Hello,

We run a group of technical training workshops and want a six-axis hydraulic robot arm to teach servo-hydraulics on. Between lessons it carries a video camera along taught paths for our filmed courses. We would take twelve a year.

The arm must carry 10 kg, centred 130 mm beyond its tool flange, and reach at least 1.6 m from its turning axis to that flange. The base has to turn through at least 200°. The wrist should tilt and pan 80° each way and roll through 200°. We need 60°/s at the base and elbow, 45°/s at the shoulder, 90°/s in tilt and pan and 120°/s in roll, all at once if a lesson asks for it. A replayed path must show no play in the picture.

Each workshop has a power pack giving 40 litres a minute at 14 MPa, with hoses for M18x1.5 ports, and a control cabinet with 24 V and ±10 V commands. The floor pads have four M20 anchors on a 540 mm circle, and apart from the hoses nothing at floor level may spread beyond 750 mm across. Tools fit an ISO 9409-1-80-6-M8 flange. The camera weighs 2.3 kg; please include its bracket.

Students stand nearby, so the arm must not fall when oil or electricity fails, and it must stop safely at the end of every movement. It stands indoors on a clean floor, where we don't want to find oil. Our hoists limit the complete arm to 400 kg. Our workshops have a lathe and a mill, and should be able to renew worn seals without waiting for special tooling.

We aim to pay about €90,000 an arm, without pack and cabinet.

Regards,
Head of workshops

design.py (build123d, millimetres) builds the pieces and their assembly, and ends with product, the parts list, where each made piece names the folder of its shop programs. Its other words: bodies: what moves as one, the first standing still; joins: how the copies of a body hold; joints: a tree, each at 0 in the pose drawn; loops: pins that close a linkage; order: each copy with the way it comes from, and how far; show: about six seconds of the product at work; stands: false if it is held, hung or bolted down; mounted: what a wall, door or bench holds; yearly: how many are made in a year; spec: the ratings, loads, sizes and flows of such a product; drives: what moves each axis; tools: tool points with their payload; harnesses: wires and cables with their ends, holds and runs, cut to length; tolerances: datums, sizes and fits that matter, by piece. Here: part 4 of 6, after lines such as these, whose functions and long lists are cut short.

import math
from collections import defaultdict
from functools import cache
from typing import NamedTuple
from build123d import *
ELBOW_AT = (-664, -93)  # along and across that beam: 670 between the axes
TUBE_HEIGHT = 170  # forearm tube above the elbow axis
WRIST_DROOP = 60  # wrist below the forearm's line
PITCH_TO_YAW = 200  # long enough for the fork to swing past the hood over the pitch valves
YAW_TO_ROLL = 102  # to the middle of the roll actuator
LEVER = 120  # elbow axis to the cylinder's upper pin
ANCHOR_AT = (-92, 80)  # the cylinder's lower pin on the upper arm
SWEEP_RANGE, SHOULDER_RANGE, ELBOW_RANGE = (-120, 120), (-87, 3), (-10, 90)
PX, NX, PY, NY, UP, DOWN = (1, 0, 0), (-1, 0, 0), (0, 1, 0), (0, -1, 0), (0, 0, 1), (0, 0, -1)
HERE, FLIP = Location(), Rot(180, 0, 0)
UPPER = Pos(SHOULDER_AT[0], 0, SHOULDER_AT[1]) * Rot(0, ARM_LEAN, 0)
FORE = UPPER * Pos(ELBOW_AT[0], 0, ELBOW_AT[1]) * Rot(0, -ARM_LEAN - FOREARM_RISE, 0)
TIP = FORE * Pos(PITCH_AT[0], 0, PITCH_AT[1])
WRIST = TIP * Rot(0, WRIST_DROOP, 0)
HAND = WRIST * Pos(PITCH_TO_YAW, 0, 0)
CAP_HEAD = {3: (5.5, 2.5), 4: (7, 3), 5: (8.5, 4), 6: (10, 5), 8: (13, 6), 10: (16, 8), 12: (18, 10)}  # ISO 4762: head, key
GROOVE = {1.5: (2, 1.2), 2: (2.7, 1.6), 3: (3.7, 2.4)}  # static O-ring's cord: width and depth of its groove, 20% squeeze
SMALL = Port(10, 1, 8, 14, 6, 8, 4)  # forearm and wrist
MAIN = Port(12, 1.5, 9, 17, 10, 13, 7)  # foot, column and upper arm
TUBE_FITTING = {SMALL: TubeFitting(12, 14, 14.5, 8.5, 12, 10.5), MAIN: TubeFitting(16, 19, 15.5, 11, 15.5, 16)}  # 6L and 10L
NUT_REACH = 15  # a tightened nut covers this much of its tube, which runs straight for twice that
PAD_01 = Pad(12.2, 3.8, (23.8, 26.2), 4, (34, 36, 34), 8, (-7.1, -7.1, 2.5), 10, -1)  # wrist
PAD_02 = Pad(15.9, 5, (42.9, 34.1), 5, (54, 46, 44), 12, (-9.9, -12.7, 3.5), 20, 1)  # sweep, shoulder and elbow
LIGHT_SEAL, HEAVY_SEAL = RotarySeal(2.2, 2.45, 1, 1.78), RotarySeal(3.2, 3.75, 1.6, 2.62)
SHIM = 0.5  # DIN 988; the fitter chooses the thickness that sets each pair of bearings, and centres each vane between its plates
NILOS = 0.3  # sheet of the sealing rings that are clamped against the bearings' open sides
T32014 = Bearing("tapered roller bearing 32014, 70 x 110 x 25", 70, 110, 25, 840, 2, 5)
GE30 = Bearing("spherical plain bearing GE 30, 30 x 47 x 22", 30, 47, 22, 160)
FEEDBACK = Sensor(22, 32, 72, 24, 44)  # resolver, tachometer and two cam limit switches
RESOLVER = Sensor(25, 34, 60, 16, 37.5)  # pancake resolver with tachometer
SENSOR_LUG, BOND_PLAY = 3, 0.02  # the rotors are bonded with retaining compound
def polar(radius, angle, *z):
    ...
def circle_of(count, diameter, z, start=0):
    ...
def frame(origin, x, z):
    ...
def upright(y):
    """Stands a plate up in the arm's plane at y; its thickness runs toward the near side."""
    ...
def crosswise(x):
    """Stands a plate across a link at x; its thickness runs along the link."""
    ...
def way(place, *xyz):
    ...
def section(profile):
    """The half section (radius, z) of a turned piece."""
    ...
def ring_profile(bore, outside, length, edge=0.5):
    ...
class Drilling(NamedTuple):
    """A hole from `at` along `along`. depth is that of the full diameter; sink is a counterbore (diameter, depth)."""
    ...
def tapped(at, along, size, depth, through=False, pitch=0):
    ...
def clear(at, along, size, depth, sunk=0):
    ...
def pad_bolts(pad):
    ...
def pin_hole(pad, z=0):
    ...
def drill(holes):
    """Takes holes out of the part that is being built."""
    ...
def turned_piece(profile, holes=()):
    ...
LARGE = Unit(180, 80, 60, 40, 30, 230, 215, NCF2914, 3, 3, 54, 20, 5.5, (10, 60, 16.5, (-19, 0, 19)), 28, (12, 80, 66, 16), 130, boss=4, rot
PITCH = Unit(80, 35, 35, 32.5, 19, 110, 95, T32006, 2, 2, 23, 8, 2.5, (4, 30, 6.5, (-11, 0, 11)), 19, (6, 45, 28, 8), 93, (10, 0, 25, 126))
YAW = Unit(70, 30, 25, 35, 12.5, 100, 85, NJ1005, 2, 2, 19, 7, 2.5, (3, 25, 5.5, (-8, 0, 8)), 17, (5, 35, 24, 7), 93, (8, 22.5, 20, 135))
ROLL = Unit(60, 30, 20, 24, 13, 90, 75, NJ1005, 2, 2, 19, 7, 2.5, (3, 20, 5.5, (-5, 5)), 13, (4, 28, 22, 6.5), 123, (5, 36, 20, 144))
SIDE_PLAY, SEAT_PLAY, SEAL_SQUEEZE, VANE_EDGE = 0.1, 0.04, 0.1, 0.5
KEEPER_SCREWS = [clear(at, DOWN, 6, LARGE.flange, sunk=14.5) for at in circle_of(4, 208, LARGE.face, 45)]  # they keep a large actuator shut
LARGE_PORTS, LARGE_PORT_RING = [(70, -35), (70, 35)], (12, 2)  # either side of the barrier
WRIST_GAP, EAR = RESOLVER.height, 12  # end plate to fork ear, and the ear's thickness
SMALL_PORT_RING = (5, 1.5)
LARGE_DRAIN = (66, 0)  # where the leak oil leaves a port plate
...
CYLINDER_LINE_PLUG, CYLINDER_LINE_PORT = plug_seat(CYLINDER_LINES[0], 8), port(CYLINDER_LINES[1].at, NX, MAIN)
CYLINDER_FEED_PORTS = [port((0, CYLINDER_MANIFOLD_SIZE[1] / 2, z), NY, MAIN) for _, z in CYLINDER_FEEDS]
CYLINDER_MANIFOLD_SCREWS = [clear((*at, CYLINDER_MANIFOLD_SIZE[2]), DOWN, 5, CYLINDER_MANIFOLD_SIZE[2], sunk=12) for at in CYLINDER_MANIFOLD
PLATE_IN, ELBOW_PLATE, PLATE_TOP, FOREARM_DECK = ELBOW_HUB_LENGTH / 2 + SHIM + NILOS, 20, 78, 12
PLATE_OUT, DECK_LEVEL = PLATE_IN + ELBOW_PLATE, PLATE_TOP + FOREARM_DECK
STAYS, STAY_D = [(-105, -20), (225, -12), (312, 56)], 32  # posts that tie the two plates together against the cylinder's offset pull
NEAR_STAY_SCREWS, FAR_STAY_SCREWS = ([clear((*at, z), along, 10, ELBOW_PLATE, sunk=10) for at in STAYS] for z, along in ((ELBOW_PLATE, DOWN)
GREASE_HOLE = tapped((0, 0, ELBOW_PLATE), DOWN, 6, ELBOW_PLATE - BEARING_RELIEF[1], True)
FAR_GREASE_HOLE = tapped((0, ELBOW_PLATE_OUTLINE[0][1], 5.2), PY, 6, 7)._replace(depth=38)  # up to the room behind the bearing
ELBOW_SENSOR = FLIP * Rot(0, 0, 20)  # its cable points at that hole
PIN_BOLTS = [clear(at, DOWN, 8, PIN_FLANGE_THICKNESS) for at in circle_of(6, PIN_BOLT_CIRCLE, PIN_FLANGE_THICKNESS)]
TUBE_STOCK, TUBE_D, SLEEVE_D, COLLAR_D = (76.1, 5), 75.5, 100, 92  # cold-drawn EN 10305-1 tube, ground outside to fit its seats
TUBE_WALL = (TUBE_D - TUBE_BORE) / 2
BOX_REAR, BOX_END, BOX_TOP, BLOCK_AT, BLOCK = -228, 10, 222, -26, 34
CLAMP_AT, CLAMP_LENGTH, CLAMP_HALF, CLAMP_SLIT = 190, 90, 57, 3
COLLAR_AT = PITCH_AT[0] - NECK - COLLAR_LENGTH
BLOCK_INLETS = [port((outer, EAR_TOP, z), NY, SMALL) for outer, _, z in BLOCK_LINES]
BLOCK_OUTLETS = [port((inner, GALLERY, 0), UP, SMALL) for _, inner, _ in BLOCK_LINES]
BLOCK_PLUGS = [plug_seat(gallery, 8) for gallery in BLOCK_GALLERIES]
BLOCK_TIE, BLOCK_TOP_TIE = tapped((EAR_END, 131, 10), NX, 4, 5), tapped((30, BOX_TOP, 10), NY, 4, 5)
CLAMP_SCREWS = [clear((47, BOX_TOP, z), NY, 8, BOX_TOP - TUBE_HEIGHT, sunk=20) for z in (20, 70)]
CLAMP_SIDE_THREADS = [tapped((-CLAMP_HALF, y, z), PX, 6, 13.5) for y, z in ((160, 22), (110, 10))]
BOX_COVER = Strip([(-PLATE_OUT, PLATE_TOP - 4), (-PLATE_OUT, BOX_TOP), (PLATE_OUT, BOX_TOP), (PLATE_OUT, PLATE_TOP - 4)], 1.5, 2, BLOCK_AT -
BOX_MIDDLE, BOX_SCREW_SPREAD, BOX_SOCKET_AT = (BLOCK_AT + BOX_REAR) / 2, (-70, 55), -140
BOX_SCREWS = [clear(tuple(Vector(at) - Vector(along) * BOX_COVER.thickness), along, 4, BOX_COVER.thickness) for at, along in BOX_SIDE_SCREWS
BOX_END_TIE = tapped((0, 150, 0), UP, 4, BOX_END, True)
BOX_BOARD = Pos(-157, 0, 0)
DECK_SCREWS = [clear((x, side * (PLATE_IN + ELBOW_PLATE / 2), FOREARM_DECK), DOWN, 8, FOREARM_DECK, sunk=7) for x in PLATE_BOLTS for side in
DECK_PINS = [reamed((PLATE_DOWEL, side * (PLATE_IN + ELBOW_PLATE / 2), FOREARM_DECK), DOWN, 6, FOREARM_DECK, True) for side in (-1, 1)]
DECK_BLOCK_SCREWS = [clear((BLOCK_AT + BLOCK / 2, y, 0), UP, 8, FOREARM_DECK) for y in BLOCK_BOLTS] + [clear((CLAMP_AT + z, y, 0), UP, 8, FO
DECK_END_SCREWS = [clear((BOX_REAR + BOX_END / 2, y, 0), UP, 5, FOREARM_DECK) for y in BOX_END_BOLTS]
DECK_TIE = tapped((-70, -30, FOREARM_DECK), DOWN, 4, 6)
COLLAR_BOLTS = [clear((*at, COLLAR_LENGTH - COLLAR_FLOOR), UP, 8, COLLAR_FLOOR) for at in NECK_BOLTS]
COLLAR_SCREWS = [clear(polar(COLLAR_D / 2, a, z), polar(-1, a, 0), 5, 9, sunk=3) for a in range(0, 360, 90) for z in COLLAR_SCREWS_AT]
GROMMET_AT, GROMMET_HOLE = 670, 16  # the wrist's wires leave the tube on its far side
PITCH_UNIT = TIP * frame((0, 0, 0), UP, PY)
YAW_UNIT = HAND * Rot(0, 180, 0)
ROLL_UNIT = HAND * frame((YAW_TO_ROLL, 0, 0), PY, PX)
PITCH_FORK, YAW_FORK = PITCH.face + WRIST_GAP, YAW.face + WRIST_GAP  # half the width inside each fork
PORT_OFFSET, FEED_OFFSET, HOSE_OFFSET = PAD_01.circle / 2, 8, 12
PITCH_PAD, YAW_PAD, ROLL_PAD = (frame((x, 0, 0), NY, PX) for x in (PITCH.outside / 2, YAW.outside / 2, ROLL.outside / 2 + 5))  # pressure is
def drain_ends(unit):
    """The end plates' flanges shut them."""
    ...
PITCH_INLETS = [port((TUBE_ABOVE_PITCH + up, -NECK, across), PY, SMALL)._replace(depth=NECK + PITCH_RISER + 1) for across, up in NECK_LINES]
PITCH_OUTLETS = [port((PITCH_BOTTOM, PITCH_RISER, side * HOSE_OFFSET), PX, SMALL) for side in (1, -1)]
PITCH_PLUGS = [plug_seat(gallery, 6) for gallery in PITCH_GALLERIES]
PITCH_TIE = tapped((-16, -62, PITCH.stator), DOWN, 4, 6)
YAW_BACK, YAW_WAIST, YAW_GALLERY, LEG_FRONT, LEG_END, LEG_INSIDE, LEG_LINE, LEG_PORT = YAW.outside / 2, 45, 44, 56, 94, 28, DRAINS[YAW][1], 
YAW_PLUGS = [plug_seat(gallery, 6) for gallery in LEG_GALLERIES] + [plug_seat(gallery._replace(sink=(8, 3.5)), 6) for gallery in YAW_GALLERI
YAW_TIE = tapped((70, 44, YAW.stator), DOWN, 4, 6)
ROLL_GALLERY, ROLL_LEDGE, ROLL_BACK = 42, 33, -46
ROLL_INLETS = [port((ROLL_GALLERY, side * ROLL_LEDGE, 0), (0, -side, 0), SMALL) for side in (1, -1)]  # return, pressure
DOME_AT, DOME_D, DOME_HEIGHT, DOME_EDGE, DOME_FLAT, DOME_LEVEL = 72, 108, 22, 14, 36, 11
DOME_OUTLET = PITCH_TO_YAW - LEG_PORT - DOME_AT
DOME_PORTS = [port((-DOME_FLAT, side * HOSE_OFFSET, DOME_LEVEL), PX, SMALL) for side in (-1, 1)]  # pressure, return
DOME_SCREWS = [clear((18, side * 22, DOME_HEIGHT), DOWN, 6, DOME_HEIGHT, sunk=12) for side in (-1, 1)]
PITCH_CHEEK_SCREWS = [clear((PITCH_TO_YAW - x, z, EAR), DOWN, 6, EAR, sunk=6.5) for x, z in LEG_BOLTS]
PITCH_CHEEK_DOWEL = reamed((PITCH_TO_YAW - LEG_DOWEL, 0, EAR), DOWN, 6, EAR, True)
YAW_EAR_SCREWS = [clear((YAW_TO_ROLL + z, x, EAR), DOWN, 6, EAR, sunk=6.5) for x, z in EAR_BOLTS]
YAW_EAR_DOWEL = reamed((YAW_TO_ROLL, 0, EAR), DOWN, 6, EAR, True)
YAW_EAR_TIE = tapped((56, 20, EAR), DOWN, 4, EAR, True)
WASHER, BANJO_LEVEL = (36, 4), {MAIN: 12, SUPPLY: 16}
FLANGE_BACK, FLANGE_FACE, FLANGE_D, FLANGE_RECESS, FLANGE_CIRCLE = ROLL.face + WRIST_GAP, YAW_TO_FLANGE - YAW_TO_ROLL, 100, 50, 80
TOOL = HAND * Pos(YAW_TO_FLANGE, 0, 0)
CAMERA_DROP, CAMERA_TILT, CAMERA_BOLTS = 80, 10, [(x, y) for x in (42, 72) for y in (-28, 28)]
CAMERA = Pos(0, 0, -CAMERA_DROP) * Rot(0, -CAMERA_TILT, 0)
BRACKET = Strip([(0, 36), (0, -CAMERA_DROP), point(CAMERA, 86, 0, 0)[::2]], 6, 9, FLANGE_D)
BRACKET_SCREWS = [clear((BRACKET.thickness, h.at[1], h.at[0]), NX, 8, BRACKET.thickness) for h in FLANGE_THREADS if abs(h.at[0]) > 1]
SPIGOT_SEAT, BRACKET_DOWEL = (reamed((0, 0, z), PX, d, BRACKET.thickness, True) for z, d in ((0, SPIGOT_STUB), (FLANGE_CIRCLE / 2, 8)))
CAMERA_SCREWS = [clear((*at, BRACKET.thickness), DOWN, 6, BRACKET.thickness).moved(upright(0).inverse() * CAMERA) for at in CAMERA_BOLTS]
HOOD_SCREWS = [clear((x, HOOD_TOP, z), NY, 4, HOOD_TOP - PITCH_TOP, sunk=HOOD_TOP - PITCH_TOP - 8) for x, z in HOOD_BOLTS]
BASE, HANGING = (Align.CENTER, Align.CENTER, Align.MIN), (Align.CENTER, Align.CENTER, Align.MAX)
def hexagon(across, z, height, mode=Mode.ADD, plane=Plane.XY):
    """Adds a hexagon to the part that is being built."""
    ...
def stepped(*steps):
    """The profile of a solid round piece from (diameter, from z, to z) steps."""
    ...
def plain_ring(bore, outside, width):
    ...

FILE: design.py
RING_SCREWS = [clear(at, DOWN, 12, RING_HEIGHT, sunk=13) for at in circle_of(RING_BOLTS, RING_OUTER_BOLTS, RING_HEIGHT)]
RING_THREADS = [tapped((*h.at[:2], RING_HEIGHT + RING_STEP), DOWN, 12, 24) for h in FLOOR_BOLTS]


def make_slewing_outer():
    return turned_piece(ring_profile(RING_BALLS + 0.2, RING_OUTSIDE, RING_HEIGHT, 2), RING_SCREWS)


def make_slewing_inner():
    return turned_piece([(r, z + RING_STEP, edge) for r, z, edge in ring_profile(RING_BORE, RING_BALLS, RING_HEIGHT, 2)], RING_THREADS)


def sensor_screws(sensor):
    return [clear((0, y * sensor.lugs, SENSOR_LUG), DOWN, 4, SENSOR_LUG) for y in (-1, 1)]


SENSOR_LEAD = 5  # its lead leaves on -x, this far above its base


@cache
def sensor_case(sensor):
    with BuildPart() as case:
        Cylinder(sensor.outside / 2, sensor.height - 1.5, align=BASE)
        chamfer(case.edges().sort_by(Axis.Z)[-1], 1)
        with BuildSketch():
            SlotCenterToCenter(2 * sensor.lugs, 10, rotation=90)
        extrude(amount=SENSOR_LUG)
        Cylinder(sensor.sleeve / 2 + 4, 1, align=BASE, mode=Mode.SUBTRACT)
        Hole(sensor.sleeve / 2 + 0.1)
        drill(sensor_screws(sensor))
    return case.part


def sensor_sleeve(sensor):
    return plain_ring(sensor.bore, sensor.sleeve, sensor.height)


def valve_screws(pad):
    return [clear((*at, pad.foot), DOWN, pad.screw, pad.foot) for at in pad_bolts(pad)]


def valve_ports(pad, depth, through=False):
    return [Drilling(at, UP, pad.port, depth, through) for at in circle_of(4, pad.circle, 0)]


def locating_pin(pad):
    """Adds it under the valve that is being built."""
    add(Solid.make_cylinder((pad.pin[2] - 1) / 2, 1.5, Plane((*pad.pin[:2], 0), z_dir=DOWN)))


def valve_waist(pad):
    return pad.bolts[1] - CAP_HEAD[pad.screw][0] - 1


@cache
def servo_valve(pad):
    """Spool body with its end caps, and the torque motor's cap on top."""
    length, width, height = pad.body
    waist = valve_waist(pad)
    with BuildPart() as valve:
        with BuildSketch():
            RectangleRounded(length, width, 3)
        extrude(amount=pad.foot)
        Box(length - 4, waist, 0.55 * height, align=BASE)
        with Locations((0, 0, 0.3 * height)):
            Cylinder(0.2 * height, length, rotation=(0, 90, 0))
        Box(0.6 * length, waist - 1, height, align=BASE)
        fillet(valve.edges().group_by(Axis.Z)[-1], 4)
        locating_pin(pad)
        drill(valve_screws(pad) + valve_ports(pad, 4))
    return valve.part


@cache
def lock_valve(pad):
    """At each end is the head of a cartridge that relieves that port to T, and refills it from T."""
    reach = pad.body[0] / 2 + 4
    with BuildPart() as valve:
        with BuildSketch():
            RectangleRounded(*pad.body[:2], 2)
        extrude(amount=pad.lock)
        hexagon(0.7 * pad.lock, -reach, 2 * reach, plane=Plane((0, 0, pad.lock / 2), x_dir=PY, z_dir=PX))
        locating_pin(pad)
        drill([pin_hole(pad, pad.lock), *valve_ports(pad, pad.lock, True), *[clear((*at, pad.lock), DOWN, pad.screw, pad.lock) for at in pad_bolts(pad)]])
    return valve.part


def ferrule_end(size):
    """From a banjo's middle to where its hose begins."""
    return 6 + 2 * size.hose


CONE, SWIVEL_NUT, CONE_PITCH = (5, 14), (7, 19), 1.5  # from the port's face: an adaptor's thread, and the nut on it


def hose_start(size):
    """From the port's face to where the hose begins behind its swivel nut."""
    return 8 + ferrule_end(size)


@cache
def adaptor(size):
    """ISO 8434-1 stud body with its 24 degree cone."""
    with BuildPart() as fitting:
        revolve(section(stepped((size.thread, -size.stud, 0), (size.thread + 2, 0, CONE[1]))), Axis.Z)
        hexagon(size.hexagon, 0, CONE[0])
        Hole(size.bore / 2)
    return fitting.part


@cache
def hose_end(size):
    """ISO 12151-2 hose fitting, crimped on at the bench; its swivel nut is in one with it"""
    with BuildPart() as fitting:
        revolve(section(stepped((size.hose + 3, SWIVEL_NUT[1], hose_start(size)))), Axis.Z)
        hexagon(size.hexagon, SWIVEL_NUT[0], SWIVEL_NUT[1] - SWIVEL_NUT[0])
        Cylinder(size.thread / 2 + 1, CONE[1], align=BASE, mode=Mode.SUBTRACT)
        Cylinder(size.bore / 2, hose_start(size), align=BASE, mode=Mode.SUBTRACT)
    return fitting.part


def tube_nut(size, end):
    """Adds the nut to the fitting that is being built; the tube ends on the plane `end`."""
    kind = TUBE_FITTING[size]
    add(Solid.make_cylinder(kind.thread / 2, 5, end.offset(-3.5)))
    hexagon(kind.nut, NUT_REACH - kind.nut_length, kind.nut_length, plane=end)
    add(Solid.make_cylinder(size.tube / 2, NUT_REACH, end), mode=Mode.SUBTRACT)


@cache
def tube_coupling(size):
    """ISO 8434-1 stud coupling with its cutting ring and nut."""
    end = TUBE_FITTING[size].coupling
    with BuildPart() as fitting:
        Cylinder(size.thread / 2, size.stud, align=HANGING)
        hexagon(size.hexagon, 0, end - 3)
        tube_nut(size, Plane.XY.offset(end))
        Hole(size.bore / 2)
    return fitting.part


def banjo_arm(level):
    return Plane((0, 0, level), x_dir=PY, z_dir=PX)


@cache
def banjo_bolt(size, level):
    with BuildPart() as bolt:
        revolve(section(stepped((size.thread, -size.stud, 2 * level))), Axis.Z)
        hexagon(size.hexagon, 2 * level, size.thread / 2)
        drill([Drilling((0, 0, -30), UP, size.bore, 30 + level + size.bore / 2), Drilling((20, 0, level), NX, size.bore - 0.5, 40, True)])
    return bolt.part


@cache
def hose_banjo(size):
    """A banjo with its hollow bolt; the hose leaves along +x."""
    level = BANJO_LEVEL[size]
    with BuildPart() as fitting:
        revolve(section(ring_profile(size.thread, size.hexagon + 1, 2 * level, 0)), Axis.Z)
        with Locations(banjo_arm(level).offset(size.thread / 2 + 0.5)):
            Cylinder(size.hose / 2 + 1.5, ferrule_end(size) - size.thread / 2 - 0.5, align=BASE)
        add(banjo_bolt(size, level))
        drill([Drilling((60, 0, level), NX, round(0.6 * size.bore), 60, True)])
    return fitting.part


@cache
def tube_banjo(size):
    """ISO 8434-1 banjo body with its cutting ring and nut; the tube leaves along +x."""
    kind = TUBE_FITTING[size]
    with BuildPart() as fitting:
        Cylinder(size.hexagon / 2 + 1, 2 * kind.level, align=BASE)
        with Locations(banjo_arm(kind.level)):
            Cylinder(size.tube / 2 + 1.5, kind.banjo, align=BASE)
        tube_nut(size, banjo_arm(kind.level).offset(kind.banjo))
        Hole(size.thread / 2 + SIDE_PLAY)
        drill([Drilling((60, 0, kind.level), NX, size.bore, 60, True)])
    return fitting.part


@cache
def make_hose_union():
    """Joins a feed tube, which ends at z = 0, to a small hose."""
    with BuildPart() as union:
        revolve(section(stepped((SMALL.hose + 3, 6, hose_start(SMALL)))), Axis.Z)
        hexagon(MAIN.hexagon, 3, 8)
        tube_nut(MAIN, Plane.YX)
        Hole(SMALL.bore / 2)
    return union.part


def make_dump_valve():
    """A screw-in cartridge under its coil; the plug for the cabinet's lead is on +x."""
    with BuildPart() as valve:
        revolve(section(stepped((DUMP_NOSE[0] - SEAT_PLAY, -31, -26), (10, -26, -14), (20, -14, 0), (22, 0, 8), (37, 8, 48), (18, 48, 56))), Axis.Z)
        hexagon(27, 0, 8)
        with Locations((30, 0, 28)):
            Box(28, 28, 28)
    return valve.part


GAUGE_D, GAUGE_BACK, GAUGE_FRONT = 68, 14, 42


def make_gauge_case():
    with BuildPart() as gauge:
        revolve(section([*stepped((MAIN.thread, -MAIN.stud, GAUGE_BACK))[:-1], (GAUGE_D / 2 - 2, GAUGE_BACK, 3), (GAUGE_D / 2 - 2, GAUGE_FRONT - 7), (GAUGE_D / 2, GAUGE_FRONT - 7),
                         (GAUGE_D / 2, GAUGE_FRONT, 2), (GAUGE_D / 2 - 3, GAUGE_FRONT), (GAUGE_D / 2 - 3, GAUGE_FRONT - 5), (0, GAUGE_FRONT - 5)]), Axis.Z)
        hexagon(MAIN.hexagon, 0, 9)
    return gauge.part


def make_gauge_dial():
    with BuildPart() as dial:
        Cylinder(GAUGE_D / 2 - 3, 2, align=BASE)
        with BuildSketch(Plane.XY.offset(2)):
            with PolarLocations(26, 11, -45, 270, endpoint=True):
                Rectangle(5, 0.8)
        extrude(amount=-0.4, mode=Mode.SUBTRACT)
        with BuildSketch(Plane.XY.offset(2)):
            Circle(3)
            Polygon((-1.5, -7), (1.5, -7), (0.3, 22), (-0.3, 22), align=None, rotation=-20)
        extrude(amount=1)
    return dial.part


TIE_STUD, TIE_HEIGHT = 4, 5


@cache
def make_tie_mount():
    """The cable lies along x."""
    with BuildPart() as mount:
        Box(10, 9, TIE_HEIGHT, align=BASE)
        with Locations((0, 0, 2.4)):
            Box(5, 9, 2, mode=Mode.SUBTRACT)
        Cylinder(2, TIE_STUD, align=HANGING)
    return mount.part


@cache
def spacer_post(thread, length, stud):
    """A hexagon spacer with a stud below and a thread above."""
    with BuildPart() as post:
        hexagon(CAP_HEAD[thread][0], 0, length)
        Cylinder(thread / 2, stud, align=HANGING)
        with Locations((0, 0, length)):
            Cylinder(thread / 2, 2 * thread, align=HANGING, mode=Mode.SUBTRACT)
    return post.part


COLUMN_TRUNK_D, TRUNK_D, GROMMET_BORE = 7.4, 8.4, 10
GLAND_HEIGHT, SOCKET_STUD, SOCKET_HEIGHT, PLUG_LEVEL, PLUG_REACH = 22, 10, 14, 17, 44


@cache
def cable_gland(bore):
    with BuildPart() as gland:
        revolve(section([*stepped((SOCKET_THREAD, -SOCKET_STUD, 8))[:-1], (11, 8), (11, GLAND_HEIGHT, 3), (0, GLAND_HEIGHT)]), Axis.Z)
        hexagon(24, 0, 4)
        hexagon(24, 8, 8)
        Hole(bore / 2)
    return gland.part


@cache
def make_socket():
    with BuildPart() as socket:
        revolve(section(stepped((SOCKET_THREAD, -SOCKET_STUD, 0), (23, 0, SOCKET_HEIGHT))), Axis.Z)
        hexagon(25, 0, 3)
        with Locations((0, 0, SOCKET_HEIGHT)):
            Cylinder(9, 8, align=HANGING, mode=Mode.SUBTRACT)
    return socket.part


def make_angled_plug():
    with BuildPart() as plug:
        revolve(section([(0, 4), (14, 4), (14, 26, 6), (0, 26)]), Axis.Z)
        with Locations(Plane((0, 0, PLUG_LEVEL), z_dir=PX)):
            Cone(8, 5.5, PLUG_REACH, align=BASE)
        Cylinder(11.5, SOCKET_HEIGHT, align=BASE, mode=Mode.SUBTRACT)
    return plug.part


@cache
def nut(thread, across, height):
    with BuildPart() as piece:
        hexagon(across, 0, height)
        Hole(thread / 2)
    return piece.part


def make_grommet():
    inside = -TUBE_WALL - 1
    bore, hole = GROMMET_BORE / 2, GROMMET_HOLE / 2
    return turned_piece([(bore, inside - 2, 0.8), (9, inside - 2, -1.2), (9, inside), (hole, inside), (hole, -0.3), (10, -0.3), (10, 2, 1), (bore, 2, 0.8)])


def make_grease_nipple():
    with BuildPart() as nipple:
        revolve(section([*stepped((6, -4, 0), (4.5, 0, 6))[:-1], (3.25, 6), (3.25, 10, 2), (0, 10)]), Axis.Z)
        hexagon(7, 0, 3)
    return nipple.part


CAMERA_BODY, CAMERA_MIDDLE, LENS_DROP = (180, 96, 100), 18, 50  # set forward, so that its knobs clear the wrist at full yaw and any roll
CAMERA_THREADS = [tapped((*at, 0), DOWN, 6, 12) for at in CAMERA_BOLTS]
LENS = frame((CAMERA_MIDDLE + CAMERA_BODY[0] / 2, 0, -LENS_DROP), UP, PX)
CAMERA_KNOBS = [frame((CAMERA_MIDDLE - CAMERA_BODY[0] / 2, -24, z), UP, NX) for z in (-24, -74)]


def make_camera():
    length, width, height = CAMERA_BODY
    with BuildPart() as camera:
        with Locations((CAMERA_MIDDLE, 0, 0)):
            Box(length, width, height, align=HANGING)
        fillet(camera.edges(), 6)
        with Locations(*[(CAMERA_MIDDLE, side * width / 2, z) for side in (-1, 1) for z in range(-74, -20, 16)]):
            Box(length - 44, 2, 3, mode=Mode.SUBTRACT)
        drill(CAMERA_THREADS)
    return camera.part


def make_lens():
    with BuildPart() as lens:
        revolve(section([*stepped((48, 0, 14), (62, 14, 40), (58, 40, 44), (68, 44, 82), (64, 82, 86))[:-1], (36, 86), (36, 116, 2), (32, 116), (29, 104), (0, 107)]), Axis.Z)
        with Locations(Plane((0, 0, 27), z_dir=PX)):
            Cylinder(9, 44, align=BASE)
    return lens.part


@cache
def make_camera_knob():
    return turned_piece([(0, 0), (11, 0), (11, 9, 3), (0, 9)])


# ---------------------------------------------------------------- where each copy goes, in the order of assembly
PLACES, BODIES, JOINS, BENCHES = defaultdict(list), defaultdict(list), [], [[]]
TIES, FITTINGS = {}, {}  # by place: a tie mount; the hose fittings for pressure and return
CLEAR_OF_ALL = 900


def last(piece, back=0):
    return f"{piece}-{len(PLACES[piece]) - back}"


def lay(piece, body, places, **joins):
    """Places copies of a piece on a body, and joins each to the latest copy of the pieces named."""
    copies = []
    for place in places if isinstance(places, list) else [places]:
        PLACES[piece].append(place)
        copies.append(last(piece))
        for kind, others in joins.items():
            JOINS.extend([copies[-1], other if other[-2:-1] == "-" else last(other), kind] for other in ([others] if isinstance(others, str) else others))
    BODIES[body] += copies
    return copies


def step(copies, side, travel=CLEAR_OF_ALL):
    BENCHES[-1].append({"put": copies, "from": side, "travel": travel})


def lowered(copies, *moves):
    """They come from above, round what is in their way; the moves lead from their place outward."""
    BENCHES[-1].append({"put": copies, "path": [*moves, (0, 0, CLEAR_OF_ALL)]})


def put(piece, body, places, side=UP, travel=CLEAR_OF_ALL, **joins):
    """One step for each direction: every copy comes from `side` of its own frame."""
    ways = defaultdict(list)
    for place in places if isinstance(places, list) else [places]:
        ways[tuple(round(v, 6) + 0 for v in way(place, *side))] += lay(piece, body, place, **joins)
    for direction, copies in ways.items():
        step(copies, direction, travel)
    return sum(ways.values(), [])


def begin():
    BENCHES.append([])


def built(group):
    """What has been built on the bench since begin()."""
    steps = BENCHES.pop()
    BENCHES[-1].append({"group": group, "steps": steps})
    return ["@" + group]


def finish(group, side, travel=CLEAR_OF_ALL):
    step(built(group), side, travel)


def seat(place, hole, lift=0, heading=None):
    """The bottom of a hole's counterbore, or its mouth, with z pointing out of it."""
    out = -Vector(hole.along)
    return place * Location(Plane(Vector(hole.at) + out * (lift - hole.sink[1]), x_dir=heading, z_dir=out))


def seats(place, holes, lift=0, heading=None):
    return [seat(place, hole, lift, heading) for hole in holes]


def screws(d, length, body, places, head="Screw"):
    """Cap screws are class 12.9. All screws, and the rod eye, go in with medium threadlocker."""
    put(f"{head} M{d}x{length}", body, places, travel=length + 5)


def dowels(d, length, body, places, into):
    """places are the ends that lie deepest."""
    put(f"Dowel {d}x{length}", body, places, travel=length + 10, press=into)


def seals(name, body, places):
    """Seals are stretched or folded into their grooves."""
    step(lay(name, body, places), way(places[0], *UP), 80)


def rings(bore, cord, body, places):
    seals(f"O ring {bore:g}x{cord:g}", body, places)


def rotary_seals(shaft, kind, body, places):
    rings(round(shaft + kind.depth + kind.cap - kind.cord, 1), kind.cord, body, places)
    seals(f"Rotary seal {shaft}", body, places)


def plugs(piece, body, holes):
    put(f"Expander plug {holes[0].d}", body, seats(PLACES[piece][-1], holes), press=piece)


def hose_ends(name, size, body, places, travel=20):
    put(size + " adaptor", body, places, travel=travel)
    FITTINGS[name] = put(size + " hose end", body, places, travel=travel)


def bearing(name, place, inner, outer, side=UP):
    """inner, outer: each ring's body, and the piece that it is pressed to, if any."""
    step(lay(name + " inner", inner[0], place, press=inner[1:]) + lay(name + " outer", outer[0], place, press=outer[1:]), way(place, *side), 200)


def sensor(name, kind, place, body, shaft, turning):
    step(lay(name + " case", body, place) + lay(name + " rotor", turning, place, glue=shaft), way(place, *UP), 60)
    screws(4, 8, body, seats(place, sensor_screws(kind)))

def valve(name, pad, place, body, locked=False):
    if locked:
        put("Lock valve" if pad is PAD_02 else "Wrist lock valve", body, place, travel=20)
        place = place * Pos(0, 0, pad.lock)
    put(name, body, place, travel=20)
    length = pad.foot + 8
    screws(pad.screw, (length + pad.lock) // 5 * 5 if locked else length, body, seats(place, valve_screws(pad)))


def vane_unit(unit, size, place, body, turning, angle, stator_name, rotor, plates, bearings):
    """Builds an actuator on the bench; angle is the vane's from the barrier."""
    rotor_at = place * Rot(0, 0, angle)
    ends = (place * FLIP, place)
    d, length, x, y = unit.dowel

    def end_plate(name, at):
        put(name, body, at)
        if name == "Port plate":
            plugs(name, body, [LEAK_PLUG])
        rings(round(unit.bore - 2 * GROOVE[unit.cord][1]), unit.cord, body, [at * Pos(0, 0, z) * FLIP for z in body_seals(unit)])
        rotary_seals(unit.hub, unit.rotary, body, [at * Pos(0, 0, z) for z in shaft_seals(unit)])
        for seal in (f"{'Wrist' if unit.hub == YAW.hub else size} hub seal", f"{size} rim seal"):
            put(seal, body, at * Pos(0, 0, unit.width / 2), DOWN, travel=80)

    end_plate(plates[0], ends[0])
    dowels(d, length, body, [place * Pos(x, side * y, -length / 2) for side in (-1, 1)], plates[0])
    if not unit.boss:
        rings(*SMALL_PORT_RING, body, [seat(place, drain_ends(unit)[1], 0.6) * FLIP])
    put(stator_name, body, place)
    if not unit.boss:
        rings(*SMALL_PORT_RING, body, [seat(place, drain_ends(unit)[0], 0.6)])
    begin()
    put(rotor.replace("rotor", "barrier"), body, place)
    put(size + " barrier seal", body, place * upright(unit.seal / 2))  # stretched over it, into the groove
    finish(rotor.replace("rotor", "barrier").lower(), way(place, *UP))
    begin()
    put(rotor, turning, rotor_at)
    if unit.boss:
        plugs(rotor, turning, RISER_PLUGS if rotor == "Sweep rotor" else [ROTOR_PLUG])
    begin()
    put(size + " vane", turning, rotor_at)
    put(size + " vane seal", turning, rotor_at * upright(unit.seal / 2))
    finish(rotor.replace("rotor", "vane").lower(), way(rotor_at, *PX))
    screws(*unit.vane_screw[:2], turning, seats(rotor_at, vane_holes(unit)))
    finish(rotor.lower(), way(place, *UP))
    if rotor == "Sweep rotor":
        put("Shoe spring", turning, [rotor_at * Pos(*at, unit.running_width / 2 - SHOE_POCKET - SIDE_PLAY) for at in SHOES])
        put("Cushion shoe", turning, [rotor_at * Pos(*at, unit.width / 2 - SHOE) for at in SHOES])
    begin()
    end_plate(plates[1], ends[1])
    finish(rotor.lower() + " cover", way(place, *UP))
    for name, at, back in zip(plates, ends, (plates[0] == plates[1], 0)):
        if unit.boss:
            screws(6, 30, body, seats(at, KEEPER_SCREWS))
        else:
            dowels(6, 20, body, seats(at, [cover_dowel(unit)], -unit.flange - 9), stator_name)
            screws(6, unit.cover[2], body, seats(at, plate_bolts(unit)))
        put(bearings.replace("bearing", "shim"), turning, at * Pos(0, 0, unit.shoulder - SHIM), travel=200)
        bearing(bearings, at * Pos(0, 0, unit.shoulder + unit.bearing.width) * FLIP, (turning, rotor), (body, last(name, back)), DOWN)


def tie_mount(name, body, place, hole, heading=PX):
    put("Tie mount", body, seat(place, hole, heading=heading), travel=20)
    TIES[name] = last("Tie mount")


def end_washer(body, place):
    put("End washer", body, place, travel=20)
    screws(8, 16, body, [place * Pos(0, 0, WASHER[1])], "Button screw")


def stop_block(body, place, on):
    put("Stop block", body, place)
    dowels(12, 35, body, seats(place, [STOP_DOWEL], -STOP_HEIGHT - 16), on)
    screws(12, 40, body, seats(place, STOP_BOLTS))


SHOULDER_VANE = 180 + sum(SHOULDER_RANGE) / 2
SHAFT = SHOULDER_UNIT * Pos(0, 0, CHEEK_OUT + LARGE.face) * Rot(0, 0, SHOULDER_VANE)
AXLE = UPPER * frame((ELBOW_AT[0], 0, ELBOW_AT[1]), (-1, 0, -1), PY)
FEED_TUBES = [UPPER * Pos(ARM_MANIFOLD_AT - TUBE_FITTING[MAIN].coupling, y, FEED_Z) * Rot(0, 0, 180) for y in FEED_YS]
ARM_DECK, REAR_BLOCK, REAR_WALL = FORE * Pos(0, 0, PLATE_TOP), FORE * crosswise(BLOCK_AT), FORE * crosswise(BOX_REAR)
BOX_PLUG = FORE * Pos(BOX_SOCKET_AT, 0, BOX_TOP + BOX_COVER.thickness) * Rot(0, 0, 180)
NEAR_CHEEK, FAR_CHEEK = WRIST * upright(-PITCH_FORK), WRIST * FLIP * upright(-PITCH_FORK)
DOME = NEAR_CHEEK * Pos(DOME_AT, 0, EAR)
TOP_EAR, BOTTOM_EAR = HAND * Pos(0, 0, YAW_FORK), HAND * FLIP * Pos(0, 0, YAW_FORK)
COLUMN_SHELF = Pos(0, 0, SHELF_AT)
SUPPLY_BANJOS = seats(INLET, SUPPLY_PORTS, heading=NY)


def build_foot():
    deck, ring, arm = Pos(0, 0, DECK_TOP - DECK), Pos(0, 0, RING_SEAT), HUB * Pos(0, 0, -TORQUE_ARM)
    put("Foot plate", "foot", HERE)
    put("Foot drum", "foot", Pos(0, 0, FOOT_PLATE) * Rot(0, 0, DRUM_SEAM), weld="Foot plate")  # MAG fillet welds throughout
    put("Inlet block", "foot", INLET, PX, weld="Foot drum")
    put("Hatch frame", "foot", HATCH_FRAME, weld="Foot drum")
    put("Foot deck", "foot", deck, weld="Foot drum")
    put("Gusset", "foot", [Rot(0, 0, 90 * k) * upright(GUSSET / 2) for k in range(4)], PX, weld=["Foot plate", "Foot drum"])
    for piece in ("Main adaptor", "Main hose end"):
        FITTINGS["inlet"] = lay(piece, "foot", seats(INLET, INLET_PORTS))
        lowered(FITTINGS["inlet"], polar(15 - INLET_INSIDE, INLET_ANGLE, 0))
    dowels(12, 30, "foot", seats(arm, [STRAP_PIN], -30), "Foot deck")
    put("Packer", "foot", HUB * Pos(TORQUE_LEVER, STRAP_BOLTS[0]), DOWN)
    put("Torque arm", "foot", arm, DOWN)
    screws(12, 30, "foot", seats(arm, STRAP_SCREWS))
    put("Reaction hub", "foot", HUB)
    dowels(12, 30, "foot", seats(HUB, HUB_DOWELS, -30), "Torque arm")
    screws(12, 30, "foot", seats(HUB, HUB_BOLTS))
    put("Shrink disc", "foot", HUB * Pos(0, 0, -HUB_BELOW) * FLIP, clamp="Reaction hub")  # drawn up from below, on trestles, once the sweep unit is bolted down
    stop_block("foot", ring * Rot(0, 0, 180), "Foot deck")
    step(lay("Slewing ring outer", "foot", ring) + lay("Slewing ring inner", "column", ring), UP)
    screws(12, 40, "foot", seats(ring, RING_SCREWS))
    plugs("Inlet block", "foot", [DUMP_PLUG])
    put("Supply banjo", "foot", SUPPLY_BANJOS)
    put("Dump valve", "foot", seat(INLET, DUMP_PORT, heading=PX))
    gauge = seat(INLET, GAUGE_PORT, heading=polar(1, 135, 0))
    step(lay("Gauge case", "foot", gauge) + lay("Gauge dial", "foot", gauge * Pos(0, 0, GAUGE_FRONT - 5), crimp="Gauge case"), way(gauge, *UP))  # under its rolled bezel


def close_foot():
    FITTINGS["risers"] = put("Main hose banjo", "foot", seats(PLACES["Sweep rotor"][0], RISER_PORTS, heading=polar(1, INLET_ANGLE, 0)), travel=20)
    put("Socket plate", "foot", SOCKETS)
    put("Socket", "foot", seats(SOCKETS, SOCKET_HOLES))
    screws(6, 20, "foot", seats(SOCKETS, SOCKET_PLATE_SCREWS), "Button screw")


def column_screws(length, places, back):
    """The front ones pass behind the stop beam."""
    front = [place for place in places if place.position.X > LARGE.bore / 2]
    screws(12, length, "column", [place for place in places if place not in front])
    lowered(lay(f"Screw M12x{length}", "column", front), (0, 0, length + 25), (-back, 0, 0))


def build_column():
    floor, near, far = Pos(0, 0, FLOOR_AT), SHOULDER * upright(-CHEEK_IN), SHOULDER * upright(CHEEK_OUT)
    begin()
    put("Column floor", "column", floor)
    put("Column shell", "column", Pos(0, 0, COLUMN_BOTTOM), weld="Column floor")
    put("Near cheek", "column", near, PY, weld="Column shell")
    put("Far cheek", "column", far, PY, weld="Column shell")
    step(lay("Stop beam", "column", STOP_BEAM, weld=["Near cheek", "Far cheek"]), PX)
    put("Column front", "column", SHOULDER * upright(0), PX, weld=["Near cheek", "Far cheek"])
    put("Bulkhead", "column", BULKHEAD, PX, weld="Column shell")
    put("Shelf lug", "column", [Rot(0, 0, angle) * Pos(0, 0, SHELF_AT - LUG[2]) for angle in POST_ANGLES], weld="Column shell")
    stop_block("column", floor * Pos(0, 0, -FLOOR_SPIGOT) * FLIP, "Column floor")
    finish("column", UP)
    column_screws(40, seats(floor, FLOOR_BOLTS), 50)
    plate = near * Pos(*RATING_PLATE_AT, CHEEK)
    put("Rating plate", "column", plate)
    screws(4, 8, "column", seats(plate, RATING_PLATE_HOLES), "Button screw")
    screws(6, 12, "column", [seat(near, EARTH_POINT)], "Button screw")

    begin()
    vane_unit(LARGE, "Large", SWEEP_UNIT, "column", "foot", 180, "Vane housing", "Sweep rotor", ("End plate", "Port plate"), "Rotor bearing")
    rings(*LARGE_PORT_RING, "column", seats(SWEEP_UNIT, PLATE_PORTS, 0.8))
    rings(*SMALL_PORT_RING, "column", [seat(SWEEP_UNIT, PLATE_DRAIN, 0.6)])
    begin()
    put("Swivel block", "column", SWIVEL)
    rotary_seals(SWIVEL_BORE, HEAVY_SEAL, "column", [SWIVEL * Pos(0, 0, z) for z in SWIVEL_SEALS])
    finish("swivel", UP)
    screws(8, 75, "column", seats(SWIVEL, SWIVEL_BOLTS))
    sensor("Feedback unit", FEEDBACK, SWIVEL * Pos(0, 0, SWIVEL_HEIGHT), "column", "Sweep rotor", "foot")
    valve("Servo valve", PAD_02, SWIVEL * SWIVEL_PAD, "column", locked=True)
    FITTINGS["swivel near"] = put("Main hose banjo", "column", seats(SWIVEL, SWIVEL_PORTS[:2], heading=(-0.4, 0, 1)), travel=20)
    FITTINGS["swivel far"] = put("Main hose banjo", "column", seats(SWIVEL, SWIVEL_PORTS[2:], heading=(0.6, 0, 1)), travel=20)
    lowered(built("sweep unit"), (0, 0, 140), (-16, 0, 0))
    column_screws(140, seats(SWEEP_UNIT, plate_bolts(LARGE)), 10)
    lowered(lay("Grease nipple", "column", seat(SWEEP_UNIT, PLATE_GREASE)), (10, 0, 0), (0, 0, 120), (-60, 0, 0))
    close_foot()
    hose_ends("bulkhead in", "Main", "column", seats(BULKHEAD, BULKHEAD_IN), 80)
    hose_ends("bulkhead out", "Main", "column", seats(BULKHEAD, BULKHEAD_OUT))
    put("Cable gland", "column", seat(BULKHEAD, BULKHEAD_GLAND))

    begin()
    put("Shoulder manifold", "column", SHOULDER_MANIFOLD)
    rings(*LARGE_PORT_RING, "column", [SHOULDER_MANIFOLD * Pos(*at, 0.8) * FLIP for at in LARGE_PORTS])
    rings(*SMALL_PORT_RING, "column", [SHOULDER_MANIFOLD * Pos(*LARGE_DRAIN, 0.6) * FLIP])
    valve("Servo valve", PAD_02, SHOULDER_MANIFOLD * SHOULDER_PAD, "column", locked=True)
    hose_ends("shoulder", "Main", "column", seats(SHOULDER_MANIFOLD, SHOULDER_PORTS))
    finish("shoulder valves", PY, 100)
    screws(8, 70, "column", seats(SHOULDER_MANIFOLD, SHOULDER_MANIFOLD_SCREWS))
    for place in BUFFER_SEATS:
        put("Shoulder buffer", "column", STOP_BEAM * place, travel=30)
        screws(5, 20, "column", seats(STOP_BEAM * place, BUFFER_SCREWS))
    lowered(lay("Tie mount", "column", seat(STOP_BEAM, BEAM_TIE, heading=NX)), tuple(10 * Vector(way(STOP_BEAM, *PY))), (-60, 40, 0))
    TIES["beam"] = last("Tie mount")
    put("Shelf", "column", COLUMN_SHELF)
    put("Lid post", "column", seats(COLUMN_SHELF, POST_HOLES))
    for name, hole in zip(("near shelf", "far shelf"), SHELF_TIES):
        tie_mount(name, "column", COLUMN_SHELF, hole)
    board("column", COLUMN_SHELF * COLUMN_BOARD * Pos(0, 0, SHELF))


def build_shoulder():
    begin()
    put("Arm side", "upper arm", UPPER * upright(ARM_HALF))
    put("Top web", "upper arm", UPPER * upright(0), weld="Arm side")
    put("Belly web", "upper arm", UPPER * upright(0), weld="Arm side")
    put("Arm side", "upper arm", UPPER * upright(ARM_SIDE - ARM_HALF), weld=["Top web", "Belly web"])
    sides = ["Arm side-1", "Arm side-2"]
    put("Arm hub", "upper arm", SHAFT, weld=sides)
    put("Elbow hub", "upper arm", AXLE * Pos(0, 0, -ELBOW_HUB_LENGTH / 2), weld=sides)
    for side, angle in STRIKERS:
        put("Striker", "upper arm", UPPER * upright(0) * Rot(0, 0, angle) * Pos(STRIKER_INSIDE + STRIKER[0] / 2, side * STRIKER[1] / 2), weld=sides)
    boss = UPPER * upright(BOSS_START) * Pos(*ANCHOR_AT)
    put("Anchor boss", "upper arm", boss, weld=sides)
    put("Anchor post", "upper arm", boss * Pos(0, 0, POST_START), press="Anchor boss")
    screws(10, 60, "upper arm", [seat(boss, POST_SCREW)])
    tie_mount("arm", "upper arm", PLACES["Arm side"][0], ARM_SIDE_TIE)
    screws(8, 16, "upper arm", [seat(PLACES["Arm side"][1], ARM_EYE), seat(PLACES["Arm side"][0], ARM_EYE, -ARM_SIDE) * FLIP], "Button screw")
    put("Shrink disc", "upper arm", [end * Pos(0, 0, ARM_HUB_SHOULDER) for end in (SHAFT, SHAFT * FLIP)], clamp="Arm hub")  # drawn up once the shoulder unit is on
    build_forearm()
    build_cylinder()
    finish("arm", way(UPPER, -0.3, 0, 1))
    put("Shoulder shaft", "upper arm", SHAFT, DOWN)
    put("Shaft plug", "upper arm", SHAFT * Pos(0, 0, SHAFT_TEETH[1]), glue="Shoulder shaft")  # retaining compound
    for end in (SHAFT, SHAFT * FLIP):
        put("Shaft spacer", "upper arm", end * Pos(0, 0, ARM_HUB_LENGTH / 2))
        put("Shoulder Nilos ring", "upper arm", end * Pos(0, 0, SHAFT_HALF - T32014.width) * FLIP, DOWN)
        bearing("Shoulder bearing", end * Pos(0, 0, SHAFT_HALF - T32014.width), ("upper arm", "Shoulder shaft"), ("column",))  # the cups slide
    cap = SHOULDER * frame((0, CHEEK_OUT, 0), PX, PY)
    put("Shoulder shim", "column", cap * Pos(0, 0, -LARGE.boss))
    put("Bearing cap", "column", cap)
    screws(8, 16, "column", seats(cap, BEARING_CAP_BOLTS), "Button screw")
    put("Grease nipple", "column", seat(cap, CAP_GREASE))
    begin()
    vane_unit(LARGE, "Large", SHOULDER_UNIT, "column", "upper arm", SHOULDER_VANE, "Vane housing", "Shoulder rotor", ("End plate", "Port plate"), "Rotor bearing")
    rings(*LARGE_PORT_RING, "column", seats(SHOULDER_UNIT, PLATE_PORTS, 0.8))
    rings(*SMALL_PORT_RING, "column", [seat(SHOULDER_UNIT, PLATE_DRAIN, 0.6)])
    put("Grease nipple", "column", seat(SHOULDER_UNIT, PLATE_GREASE))  # through the rotor's bearing it feeds the near shoulder bearing
    finish("shoulder unit", NY)
    screws(12, 140, "column", seats(SHOULDER_UNIT * FLIP, plate_bolts(LARGE)))
    put("Sensor cap", "column", SENSOR_CAP)
    screws(8, 16, "column", seats(SENSOR_CAP, SENSOR_CAP_BOLTS), "Button screw")
    sensor("Feedback unit", FEEDBACK, SENSOR_CAP * CAP_SENSOR, "column", "Shoulder rotor", "upper arm")


def build_forearm():
    near, far, clamp = FORE * upright(-PLATE_IN), FORE * upright(PLATE_OUT), FORE * crosswise(CLAMP_AT)
    put("Elbow axle", "upper arm", AXLE)
    put("Set screw M10x16", "upper arm", AXLE * frame((AXLE_D / 2 - AXLE_FLAT[0] + 16, 0, 0), UP, PX), travel=40)
    for name, place, end in (("Near elbow plate", near, AXLE * FLIP), ("Far elbow plate", far, AXLE)):
        put("Elbow shim", "upper arm", end * Pos(0, 0, ELBOW_HUB_LENGTH / 2))
        put("Elbow Nilos ring", "upper arm", end * Pos(0, 0, PLATE_IN) * FLIP, DOWN)
        begin()
        put(name, "forearm", place)
        if place is near:
            put("Plate stay", "forearm", [near * Pos(*at) * FLIP for at in STAYS])
            screws(10, 30, "forearm", seats(near, NEAR_STAY_SCREWS))
        bearing("Elbow bearing", end * Pos(0, 0, PLATE_IN), ("upper arm", "Elbow axle"), ("forearm", name), DOWN)
        finish(name.lower(), way(end, *UP))
    screws(10, 30, "forearm", seats(far, FAR_STAY_SCREWS))
    put("Grease nipple", "forearm", [seat(near, GREASE_HOLE), seat(far, FAR_GREASE_HOLE)])
    sensor("Feedback unit", FEEDBACK, far * ELBOW_SENSOR, "forearm", "Elbow axle", "upper arm")
    pin = near * Pos(LEVER, 0, ELBOW_PLATE)
    put("Cylinder pin", "forearm", pin)
    screws(8, 25, "forearm", seats(pin, PIN_BOLTS))

    tube = FORE * Pos(0, 0, TUBE_HEIGHT)
    begin()
    put("Forearm deck", "forearm", ARM_DECK)
    put("Rear block", "forearm", REAR_BLOCK, PY)
    put("Tube clamp", "forearm", clamp, PY)
    screws(8, 25, "forearm", seats(ARM_DECK, DECK_BLOCK_SCREWS))
    put("Box end", "forearm", REAR_WALL, PY)
    screws(5, 20, "forearm", seats(ARM_DECK, DECK_END_SCREWS))
    put("Tube sleeve", "forearm", tube * crosswise(BLOCK_AT + BLOCK), PY)
    put("Forearm tube", "forearm", tube * crosswise(BLOCK_AT), glue="Tube sleeve", clamp="Tube clamp")  # retaining compound
    screws(8, 50, "forearm", seats(clamp, CLAMP_SCREWS))
    screws(6, 12, "forearm", seats(clamp, CLAMP_SIDE_THREADS), "Button screw")
    put("Grommet", "forearm", tube * frame((GROMMET_AT, TUBE_D / 2, 0), PX, PY))
    finish("forearm", way(FORE, *UP))
    dowels(6, 20, "forearm", seats(ARM_DECK, DECK_PINS, -20), "Forearm deck")
    screws(8, 20, "forearm", seats(ARM_DECK, DECK_SCREWS))
    tie_mount("deck", "forearm", ARM_DECK, DECK_TIE, PY)
    tie_mount("block", "forearm", REAR_BLOCK, BLOCK_TIE, PY)
    tie_mount("block top", "forearm", REAR_BLOCK, BLOCK_TOP_TIE, DOWN)
    tie_mount("box end", "forearm", REAR_WALL, BOX_END_TIE)
    plugs("Rear block", "forearm", BLOCK_PLUGS)
    hose_ends("block in", "Small", "forearm", seats(REAR_BLOCK, BLOCK_INLETS))
    hose_ends("block out", "Small", "forearm", seats(REAR_BLOCK, BLOCK_OUTLETS))
    board("forearm", ARM_DECK * BOX_BOARD * Pos(0, 0, FOREARM_DECK))

    begin()
    put("Arm manifold", "upper arm", ARM_MANIFOLD)
    hose_ends("arm in", "Main", "upper arm", seats(ARM_MANIFOLD, ARM_INLETS))
    hose_ends("arm out", "Main", "upper arm", seats(ARM_MANIFOLD, ARM_OUTLETS))
    tie_mount("manifold", "upper arm", ARM_MANIFOLD, ARM_TIE, (0, 1, -1))
    for feed, place in zip(FEED_PORTS, FEED_TUBES):
        put("Main coupling", "upper arm", seat(ARM_MANIFOLD, feed))
        put("Feed tube", "upper arm", place, PX, crimp="Main coupling")
        put("Hose union", "upper arm", place * FEED_TUBE.end, crimp="Feed tube")
    finish("feed tubes", PY)
    screws(8, 20, "upper arm", seats(ARM_MANIFOLD, ARM_MANIFOLD_SCREWS))
    hanger = UPPER * crosswise(HANGER_AT)
    put("Tube hanger", "upper arm", hanger, PY, travel=20)
    screws(6, 20, "upper arm", seats(hanger, HANGER_SCREWS))
    put("Tube cleat", "upper arm", hanger, NY, clamp=["Feed tube-1", "Feed tube-2"])
    screws(6, 30, "upper arm", [seat(hanger, CLEAT_SCREW)])


def board(body, place):
    put("Board spacer", body, [place * Pos(*at) for at in BOARD_HOLES], travel=20)
    put("Axis board", body, place * Pos(0, 0, STANDOFF))
    screws(3, 6, body, [place * Pos(*at, STANDOFF + BOARD[2]) for at in BOARD_HOLES])


def build_cylinder():
    begin()
    put("Barrel", "barrel", CYLINDER)
    put("Cylinder cap", "barrel", CYLINDER, DOWN, weld="Barrel")
    begin()
    put("Piston rod", "rod", ROD)
    begin()
    put("Gland", "barrel", CYLINDER)
    rings(35, 3, "barrel", [CYLINDER * Pos(0, 0, GLAND_RING) * FLIP])
    put("Rod seal", "barrel", CYLINDER * Pos(0, 0, ROD_SEAL - 2.5))
    put("Wiper", "barrel", CYLINDER * Pos(0, 0, WIPER - 1.75))
    finish("gland", way(CYLINDER, *UP))
    begin()
    put("Piston", "rod", ROD)
    rings(PISTON_SEAT, 2, "rod", [ROD * Pos(0, 0, PISTON_RING)])
    put("Piston seal", "rod", ROD * Pos(0, 0, PISTON_SEAL[0] - 2))
    put("Guide ring", "rod", ROD * Pos(0, 0, PISTON_GUIDE[0] - 3.9), DOWN)
    finish("piston", way(CYLINDER, *DOWN))
    put("Piston nut", "rod", ROD * Pos(0, 0, -PISTON_LENGTH) * FLIP)
    put("Rod eye", "rod", ROD_EYE * frame((0, -EYE_THICKNESS / 2, 0), UP, PY), PX)
    finish("piston rod", way(CYLINDER, *UP))
    rings(*CAP_PORT_RING, "barrel", [CYLINDER_MANIFOLD * Pos(CAP_LINE, 0, 0.6)])
    banjo = seat(CYLINDER, ROD_PORT, heading=DOWN)
    begin()
    put("Cylinder manifold", "barrel", CYLINDER_MANIFOLD)
    plugs("Cylinder manifold", "barrel", [CYLINDER_LINE_PLUG])
    put("Main coupling", "barrel", seat(CYLINDER_MANIFOLD, CYLINDER_LINE_PORT, heading=PY), travel=15)
    put("Cylinder tube", "barrel", seat(CYLINDER_MANIFOLD, CYLINDER_LINE_PORT, TUBE_FITTING[MAIN].coupling), crimp="Main coupling")
    put("Main tube banjo", "barrel", banjo, NX, travel=20, crimp="Cylinder tube")
    finish("cylinder manifold", way(CYLINDER, *PX))
    screws(5, 40, "barrel", seats(CYLINDER_MANIFOLD, CYLINDER_MANIFOLD_SCREWS))
    put("Main banjo bolt", "barrel", banjo, travel=50)
    valve("Servo valve", PAD_02, CYLINDER_MANIFOLD * CYLINDER_PAD, "barrel", locked=True)
    FITTINGS["cylinder"] = put("Main hose banjo", "barrel", seats(CYLINDER_MANIFOLD, CYLINDER_FEED_PORTS, heading=PX))
    for eye, inner, outer in ((CYLINDER, ("forearm", "Cylinder pin"), ("barrel", "Cylinder cap")), (ROD_EYE, ("upper arm", "Anchor post"), ("rod", "Rod eye"))):
        bearing("Spherical bearing", eye * frame((0, -GE30.width / 2, 0), PX, PY), inner, outer)
        put("Snap ring", outer[0], eye * frame((0, EYE_SEAT / 2, 0), PX, PY), travel=20)
    finish("cylinder", NY)
    for eye, body in ((CYLINDER, "forearm"), (ROD_EYE, "upper arm")):
        end_washer(body, eye * frame((0, GE30.width / 2, 0), PX, PY))

def build_wrist():
    collar = FORE * Pos(0, 0, TUBE_HEIGHT) * crosswise(COLLAR_AT)
    begin()
    vane_unit(PITCH, "Pitch", PITCH_UNIT, "forearm", "pitch link", 180 + WRIST_DROOP, "Pitch stator", "Pitch rotor", ("Pitch end plate",) * 2, "Pitch bearing")
    plugs("Pitch stator", "forearm", PITCH_PLUGS)
    hose_ends("pitch in", "Small", "forearm", seats(PITCH_UNIT, PITCH_INLETS, heading=PX))  # their hoses go through collar and tube, rear end first
    hose_ends("pitch out", "Small", "forearm", seats(PITCH_UNIT, PITCH_OUTLETS, heading=PY))
    put("Wrist collar", "forearm", collar, DOWN)
    screws(8, 30, "forearm", seats(collar, COLLAR_BOLTS))
    wrist_fittings(PITCH, PITCH_UNIT, PITCH_PAD, "forearm", "pitch link", "Pitch rotor")
    tie_mount("pitch", "forearm", PITCH_UNIT, PITCH_TIE)
    finish("pitch unit", way(FORE, *PX))
    screws(5, 10, "forearm", seats(collar, COLLAR_SCREWS))

    begin()
    vane_unit(YAW, "Yaw", YAW_UNIT, "pitch link", "yaw frame", 180, "Yaw stator", "Yaw rotor", ("Yaw end plate",) * 2, "Wrist bearing")
    plugs("Yaw stator", "pitch link", YAW_PLUGS)
    wrist_fittings(YAW, YAW_UNIT, YAW_PAD, "pitch link", "yaw frame", "Yaw rotor")
    tie_mount("yaw", "pitch link", YAW_UNIT, YAW_TIE)
    rings(*SMALL_PORT_RING, "pitch link", [NEAR_CHEEK * Pos(PITCH_TO_YAW - LEG_PORT, side * FEED_OFFSET, -0.6) for side in (-1, 1)])
    pitch_cheek(FAR_CHEEK)
    finish("pitch link", PY)
    wrist_spacer("Pitch", "pitch link", PITCH_UNIT * FLIP * Pos(0, 0, PITCH.face))
    pitch_cheek(NEAR_CHEEK)
    for side in (NEAR_CHEEK, FAR_CHEEK):
        end_washer("pitch link", side * Pos(0, 0, EAR))
    rings(*SMALL_PORT_RING, "pitch link", [DOME * Pos(DOME_OUTLET, side * FEED_OFFSET, 0.6) for side in (-1, 1)])
    put("Wrist manifold", "pitch link", DOME)
    screws(6, 20, "pitch link", seats(DOME, DOME_SCREWS))
    hose_ends("dome", "Small", "pitch link", seats(DOME, DOME_PORTS, heading=PY), 10)

    wrist_spacer("Wrist", "yaw frame", YAW_UNIT * FLIP * Pos(0, 0, YAW.face))
    begin()
    vane_unit(ROLL, "Roll", ROLL_UNIT, "yaw frame", "tool", 180, "Roll stator", "Roll rotor", ("Roll end plate",) * 2, "Wrist bearing")
    put("Wrist Nilos ring", "tool", ROLL_UNIT * FLIP * Pos(0, 0, ROLL.face))
    end_washer("tool", ROLL_UNIT * FLIP * Pos(0, 0, ROLL.face + NILOS))
    wrist_fittings(ROLL, ROLL_UNIT, ROLL_PAD, "yaw frame", "tool", "Roll rotor")
    put("Small coupling", "yaw frame", seats(ROLL_UNIT, ROLL_INLETS, heading=UP))
    yaw_ear(TOP_EAR)
    finish("yaw frame", way(HAND, *UP))
    yaw_ear(BOTTOM_EAR)
    tie_mount("ear", "yaw frame", BOTTOM_EAR, YAW_EAR_TIE)
    for k, (ear, side) in enumerate(((TOP_EAR, 1), (BOTTOM_EAR, -1))):
        centre = ear * Pos(0, 0, EAR + YAW_PROUD) * Rot(0, 0, side * math.degrees(math.atan2(ROLL_GALLERY, YAW_TO_ROLL)))
        put("Roll tube", "yaw frame", centre * Pos(TUBE_FITTING[SMALL].banjo, 0, TUBE_FITTING[SMALL].level), travel=40, crimp=f"Small coupling-{k + 1}")
        put("Small tube banjo", "yaw frame", centre, NX, travel=20, crimp="Roll tube")
        put("Small banjo bolt", "yaw frame", centre, travel=40)

    put("Tool flange", "tool", ROLL_UNIT, press="Roll rotor")
    end_washer("tool", ROLL_UNIT * Pos(0, 0, FLANGE_BACK + EAR))
    begin()
    put("Camera bracket", "tool", TOOL * upright(0))
    put("Bracket rib", "tool", TOOL * upright(BRACKET.thickness / 2), (1, 1, 0), weld="Camera bracket")  # TIG
    put("Bracket spigot", "tool", TOOL * frame((0, 0, 0), PY, NX), press="Camera bracket")
    dowels(8, 16, "tool", seats(TOOL * upright(0), [BRACKET_DOWEL], -BRACKET.thickness), "Camera bracket")
    camera = TOOL * CAMERA
    step(lay("Camera", "tool", camera) + lay("Lens", "tool", camera * LENS) + lay("Camera knob", "tool", [camera * knob for knob in CAMERA_KNOBS]), way(camera, *DOWN))
    screws(6, 16, "tool", seats(TOOL * upright(0), CAMERA_SCREWS))
    finish("camera", way(TOOL, *PX))
    screws(8, 20, "tool", seats(TOOL * upright(0), BRACKET_SCREWS))


def wrist_spacer(size, body, place):
    """The wrist's bearings are greased for life: a resolver's case shuts one of each pair, a Nilos ring the other."""
    put(size + " Nilos ring", body, place)
    put(size + " spacer", body, place * Pos(0, 0, NILOS))


def wrist_fittings(unit, place, pad, body, turning, rotor):
    valve("Wrist valve", PAD_01, place * pad, body, locked=True)
    sensor("Resolver", RESOLVER, resolver_place(unit, place), body, rotor, turning)


def resolver_place(unit, place):
    return place * Pos(0, 0, unit.face) * Rot(0, 0, 0 if unit is ROLL else 180)


def pitch_cheek(place):
    put("Pitch cheek", "pitch link", place, press="Pitch rotor")
    dowels(6, 20, "pitch link", seats(place, [PITCH_CHEEK_DOWEL], -20), "Yaw stator")
    screws(6, 16, "pitch link", seats(place, PITCH_CHEEK_SCREWS))


def yaw_ear(place):
    put("Yaw ear", "yaw frame", place, travel=100, press="Yaw rotor")
    dowels(6, 20, "yaw frame", seats(place, [YAW_EAR_DOWEL], -20), "Roll stator")
    screws(6, 16, "yaw frame", seats(place, YAW_EAR_SCREWS))


def close_covers():
    lid, cover, box = COLUMN_SHELF * Pos(0, 0, SHELF + POST_LENGTH), SENSOR_CAP * Pos(0, 0, SENSOR_CAP_THICKNESS), FORE * crosswise(BOX_MIDDLE)
    begin()
    put("Column lid", "column", lid)
    put("Lid handle", "column", lid * Pos(*HANDLE_SCREW.at[:2], SHELF))
    screws(6, 12, "column", [seat(lid, HANDLE_SCREW)], "Button screw")
    finish("lid", UP, 30)
    screws(6, 12, "column", seats(lid, POST_HOLES), "Button screw")
    screws(8, 20, "column", [seat(lid, LID_SCREW)])
    put("Sensor cover", "column", cover)
    screws(4, 30, "column", seats(cover, COVER_BOLTS))
    begin()
    put("Box cover", "forearm", box)
    put("Box socket", "forearm", BOX_PLUG)
    put("Socket nut", "forearm", BOX_PLUG * Pos(0, 0, -BOX_COVER.thickness) * FLIP)
    finish("box cover", way(FORE, *UP))
    screws(4, 8, "forearm", seats(box, BOX_SCREWS), "Button screw")
    put("Angled plug", "forearm", BOX_PLUG)
    put("Valve hood", "forearm", TIP * upright(0), PY)
    screws(4, 16, "forearm", seats(TIP * upright(0), HOOD_SCREWS))


build_foot()
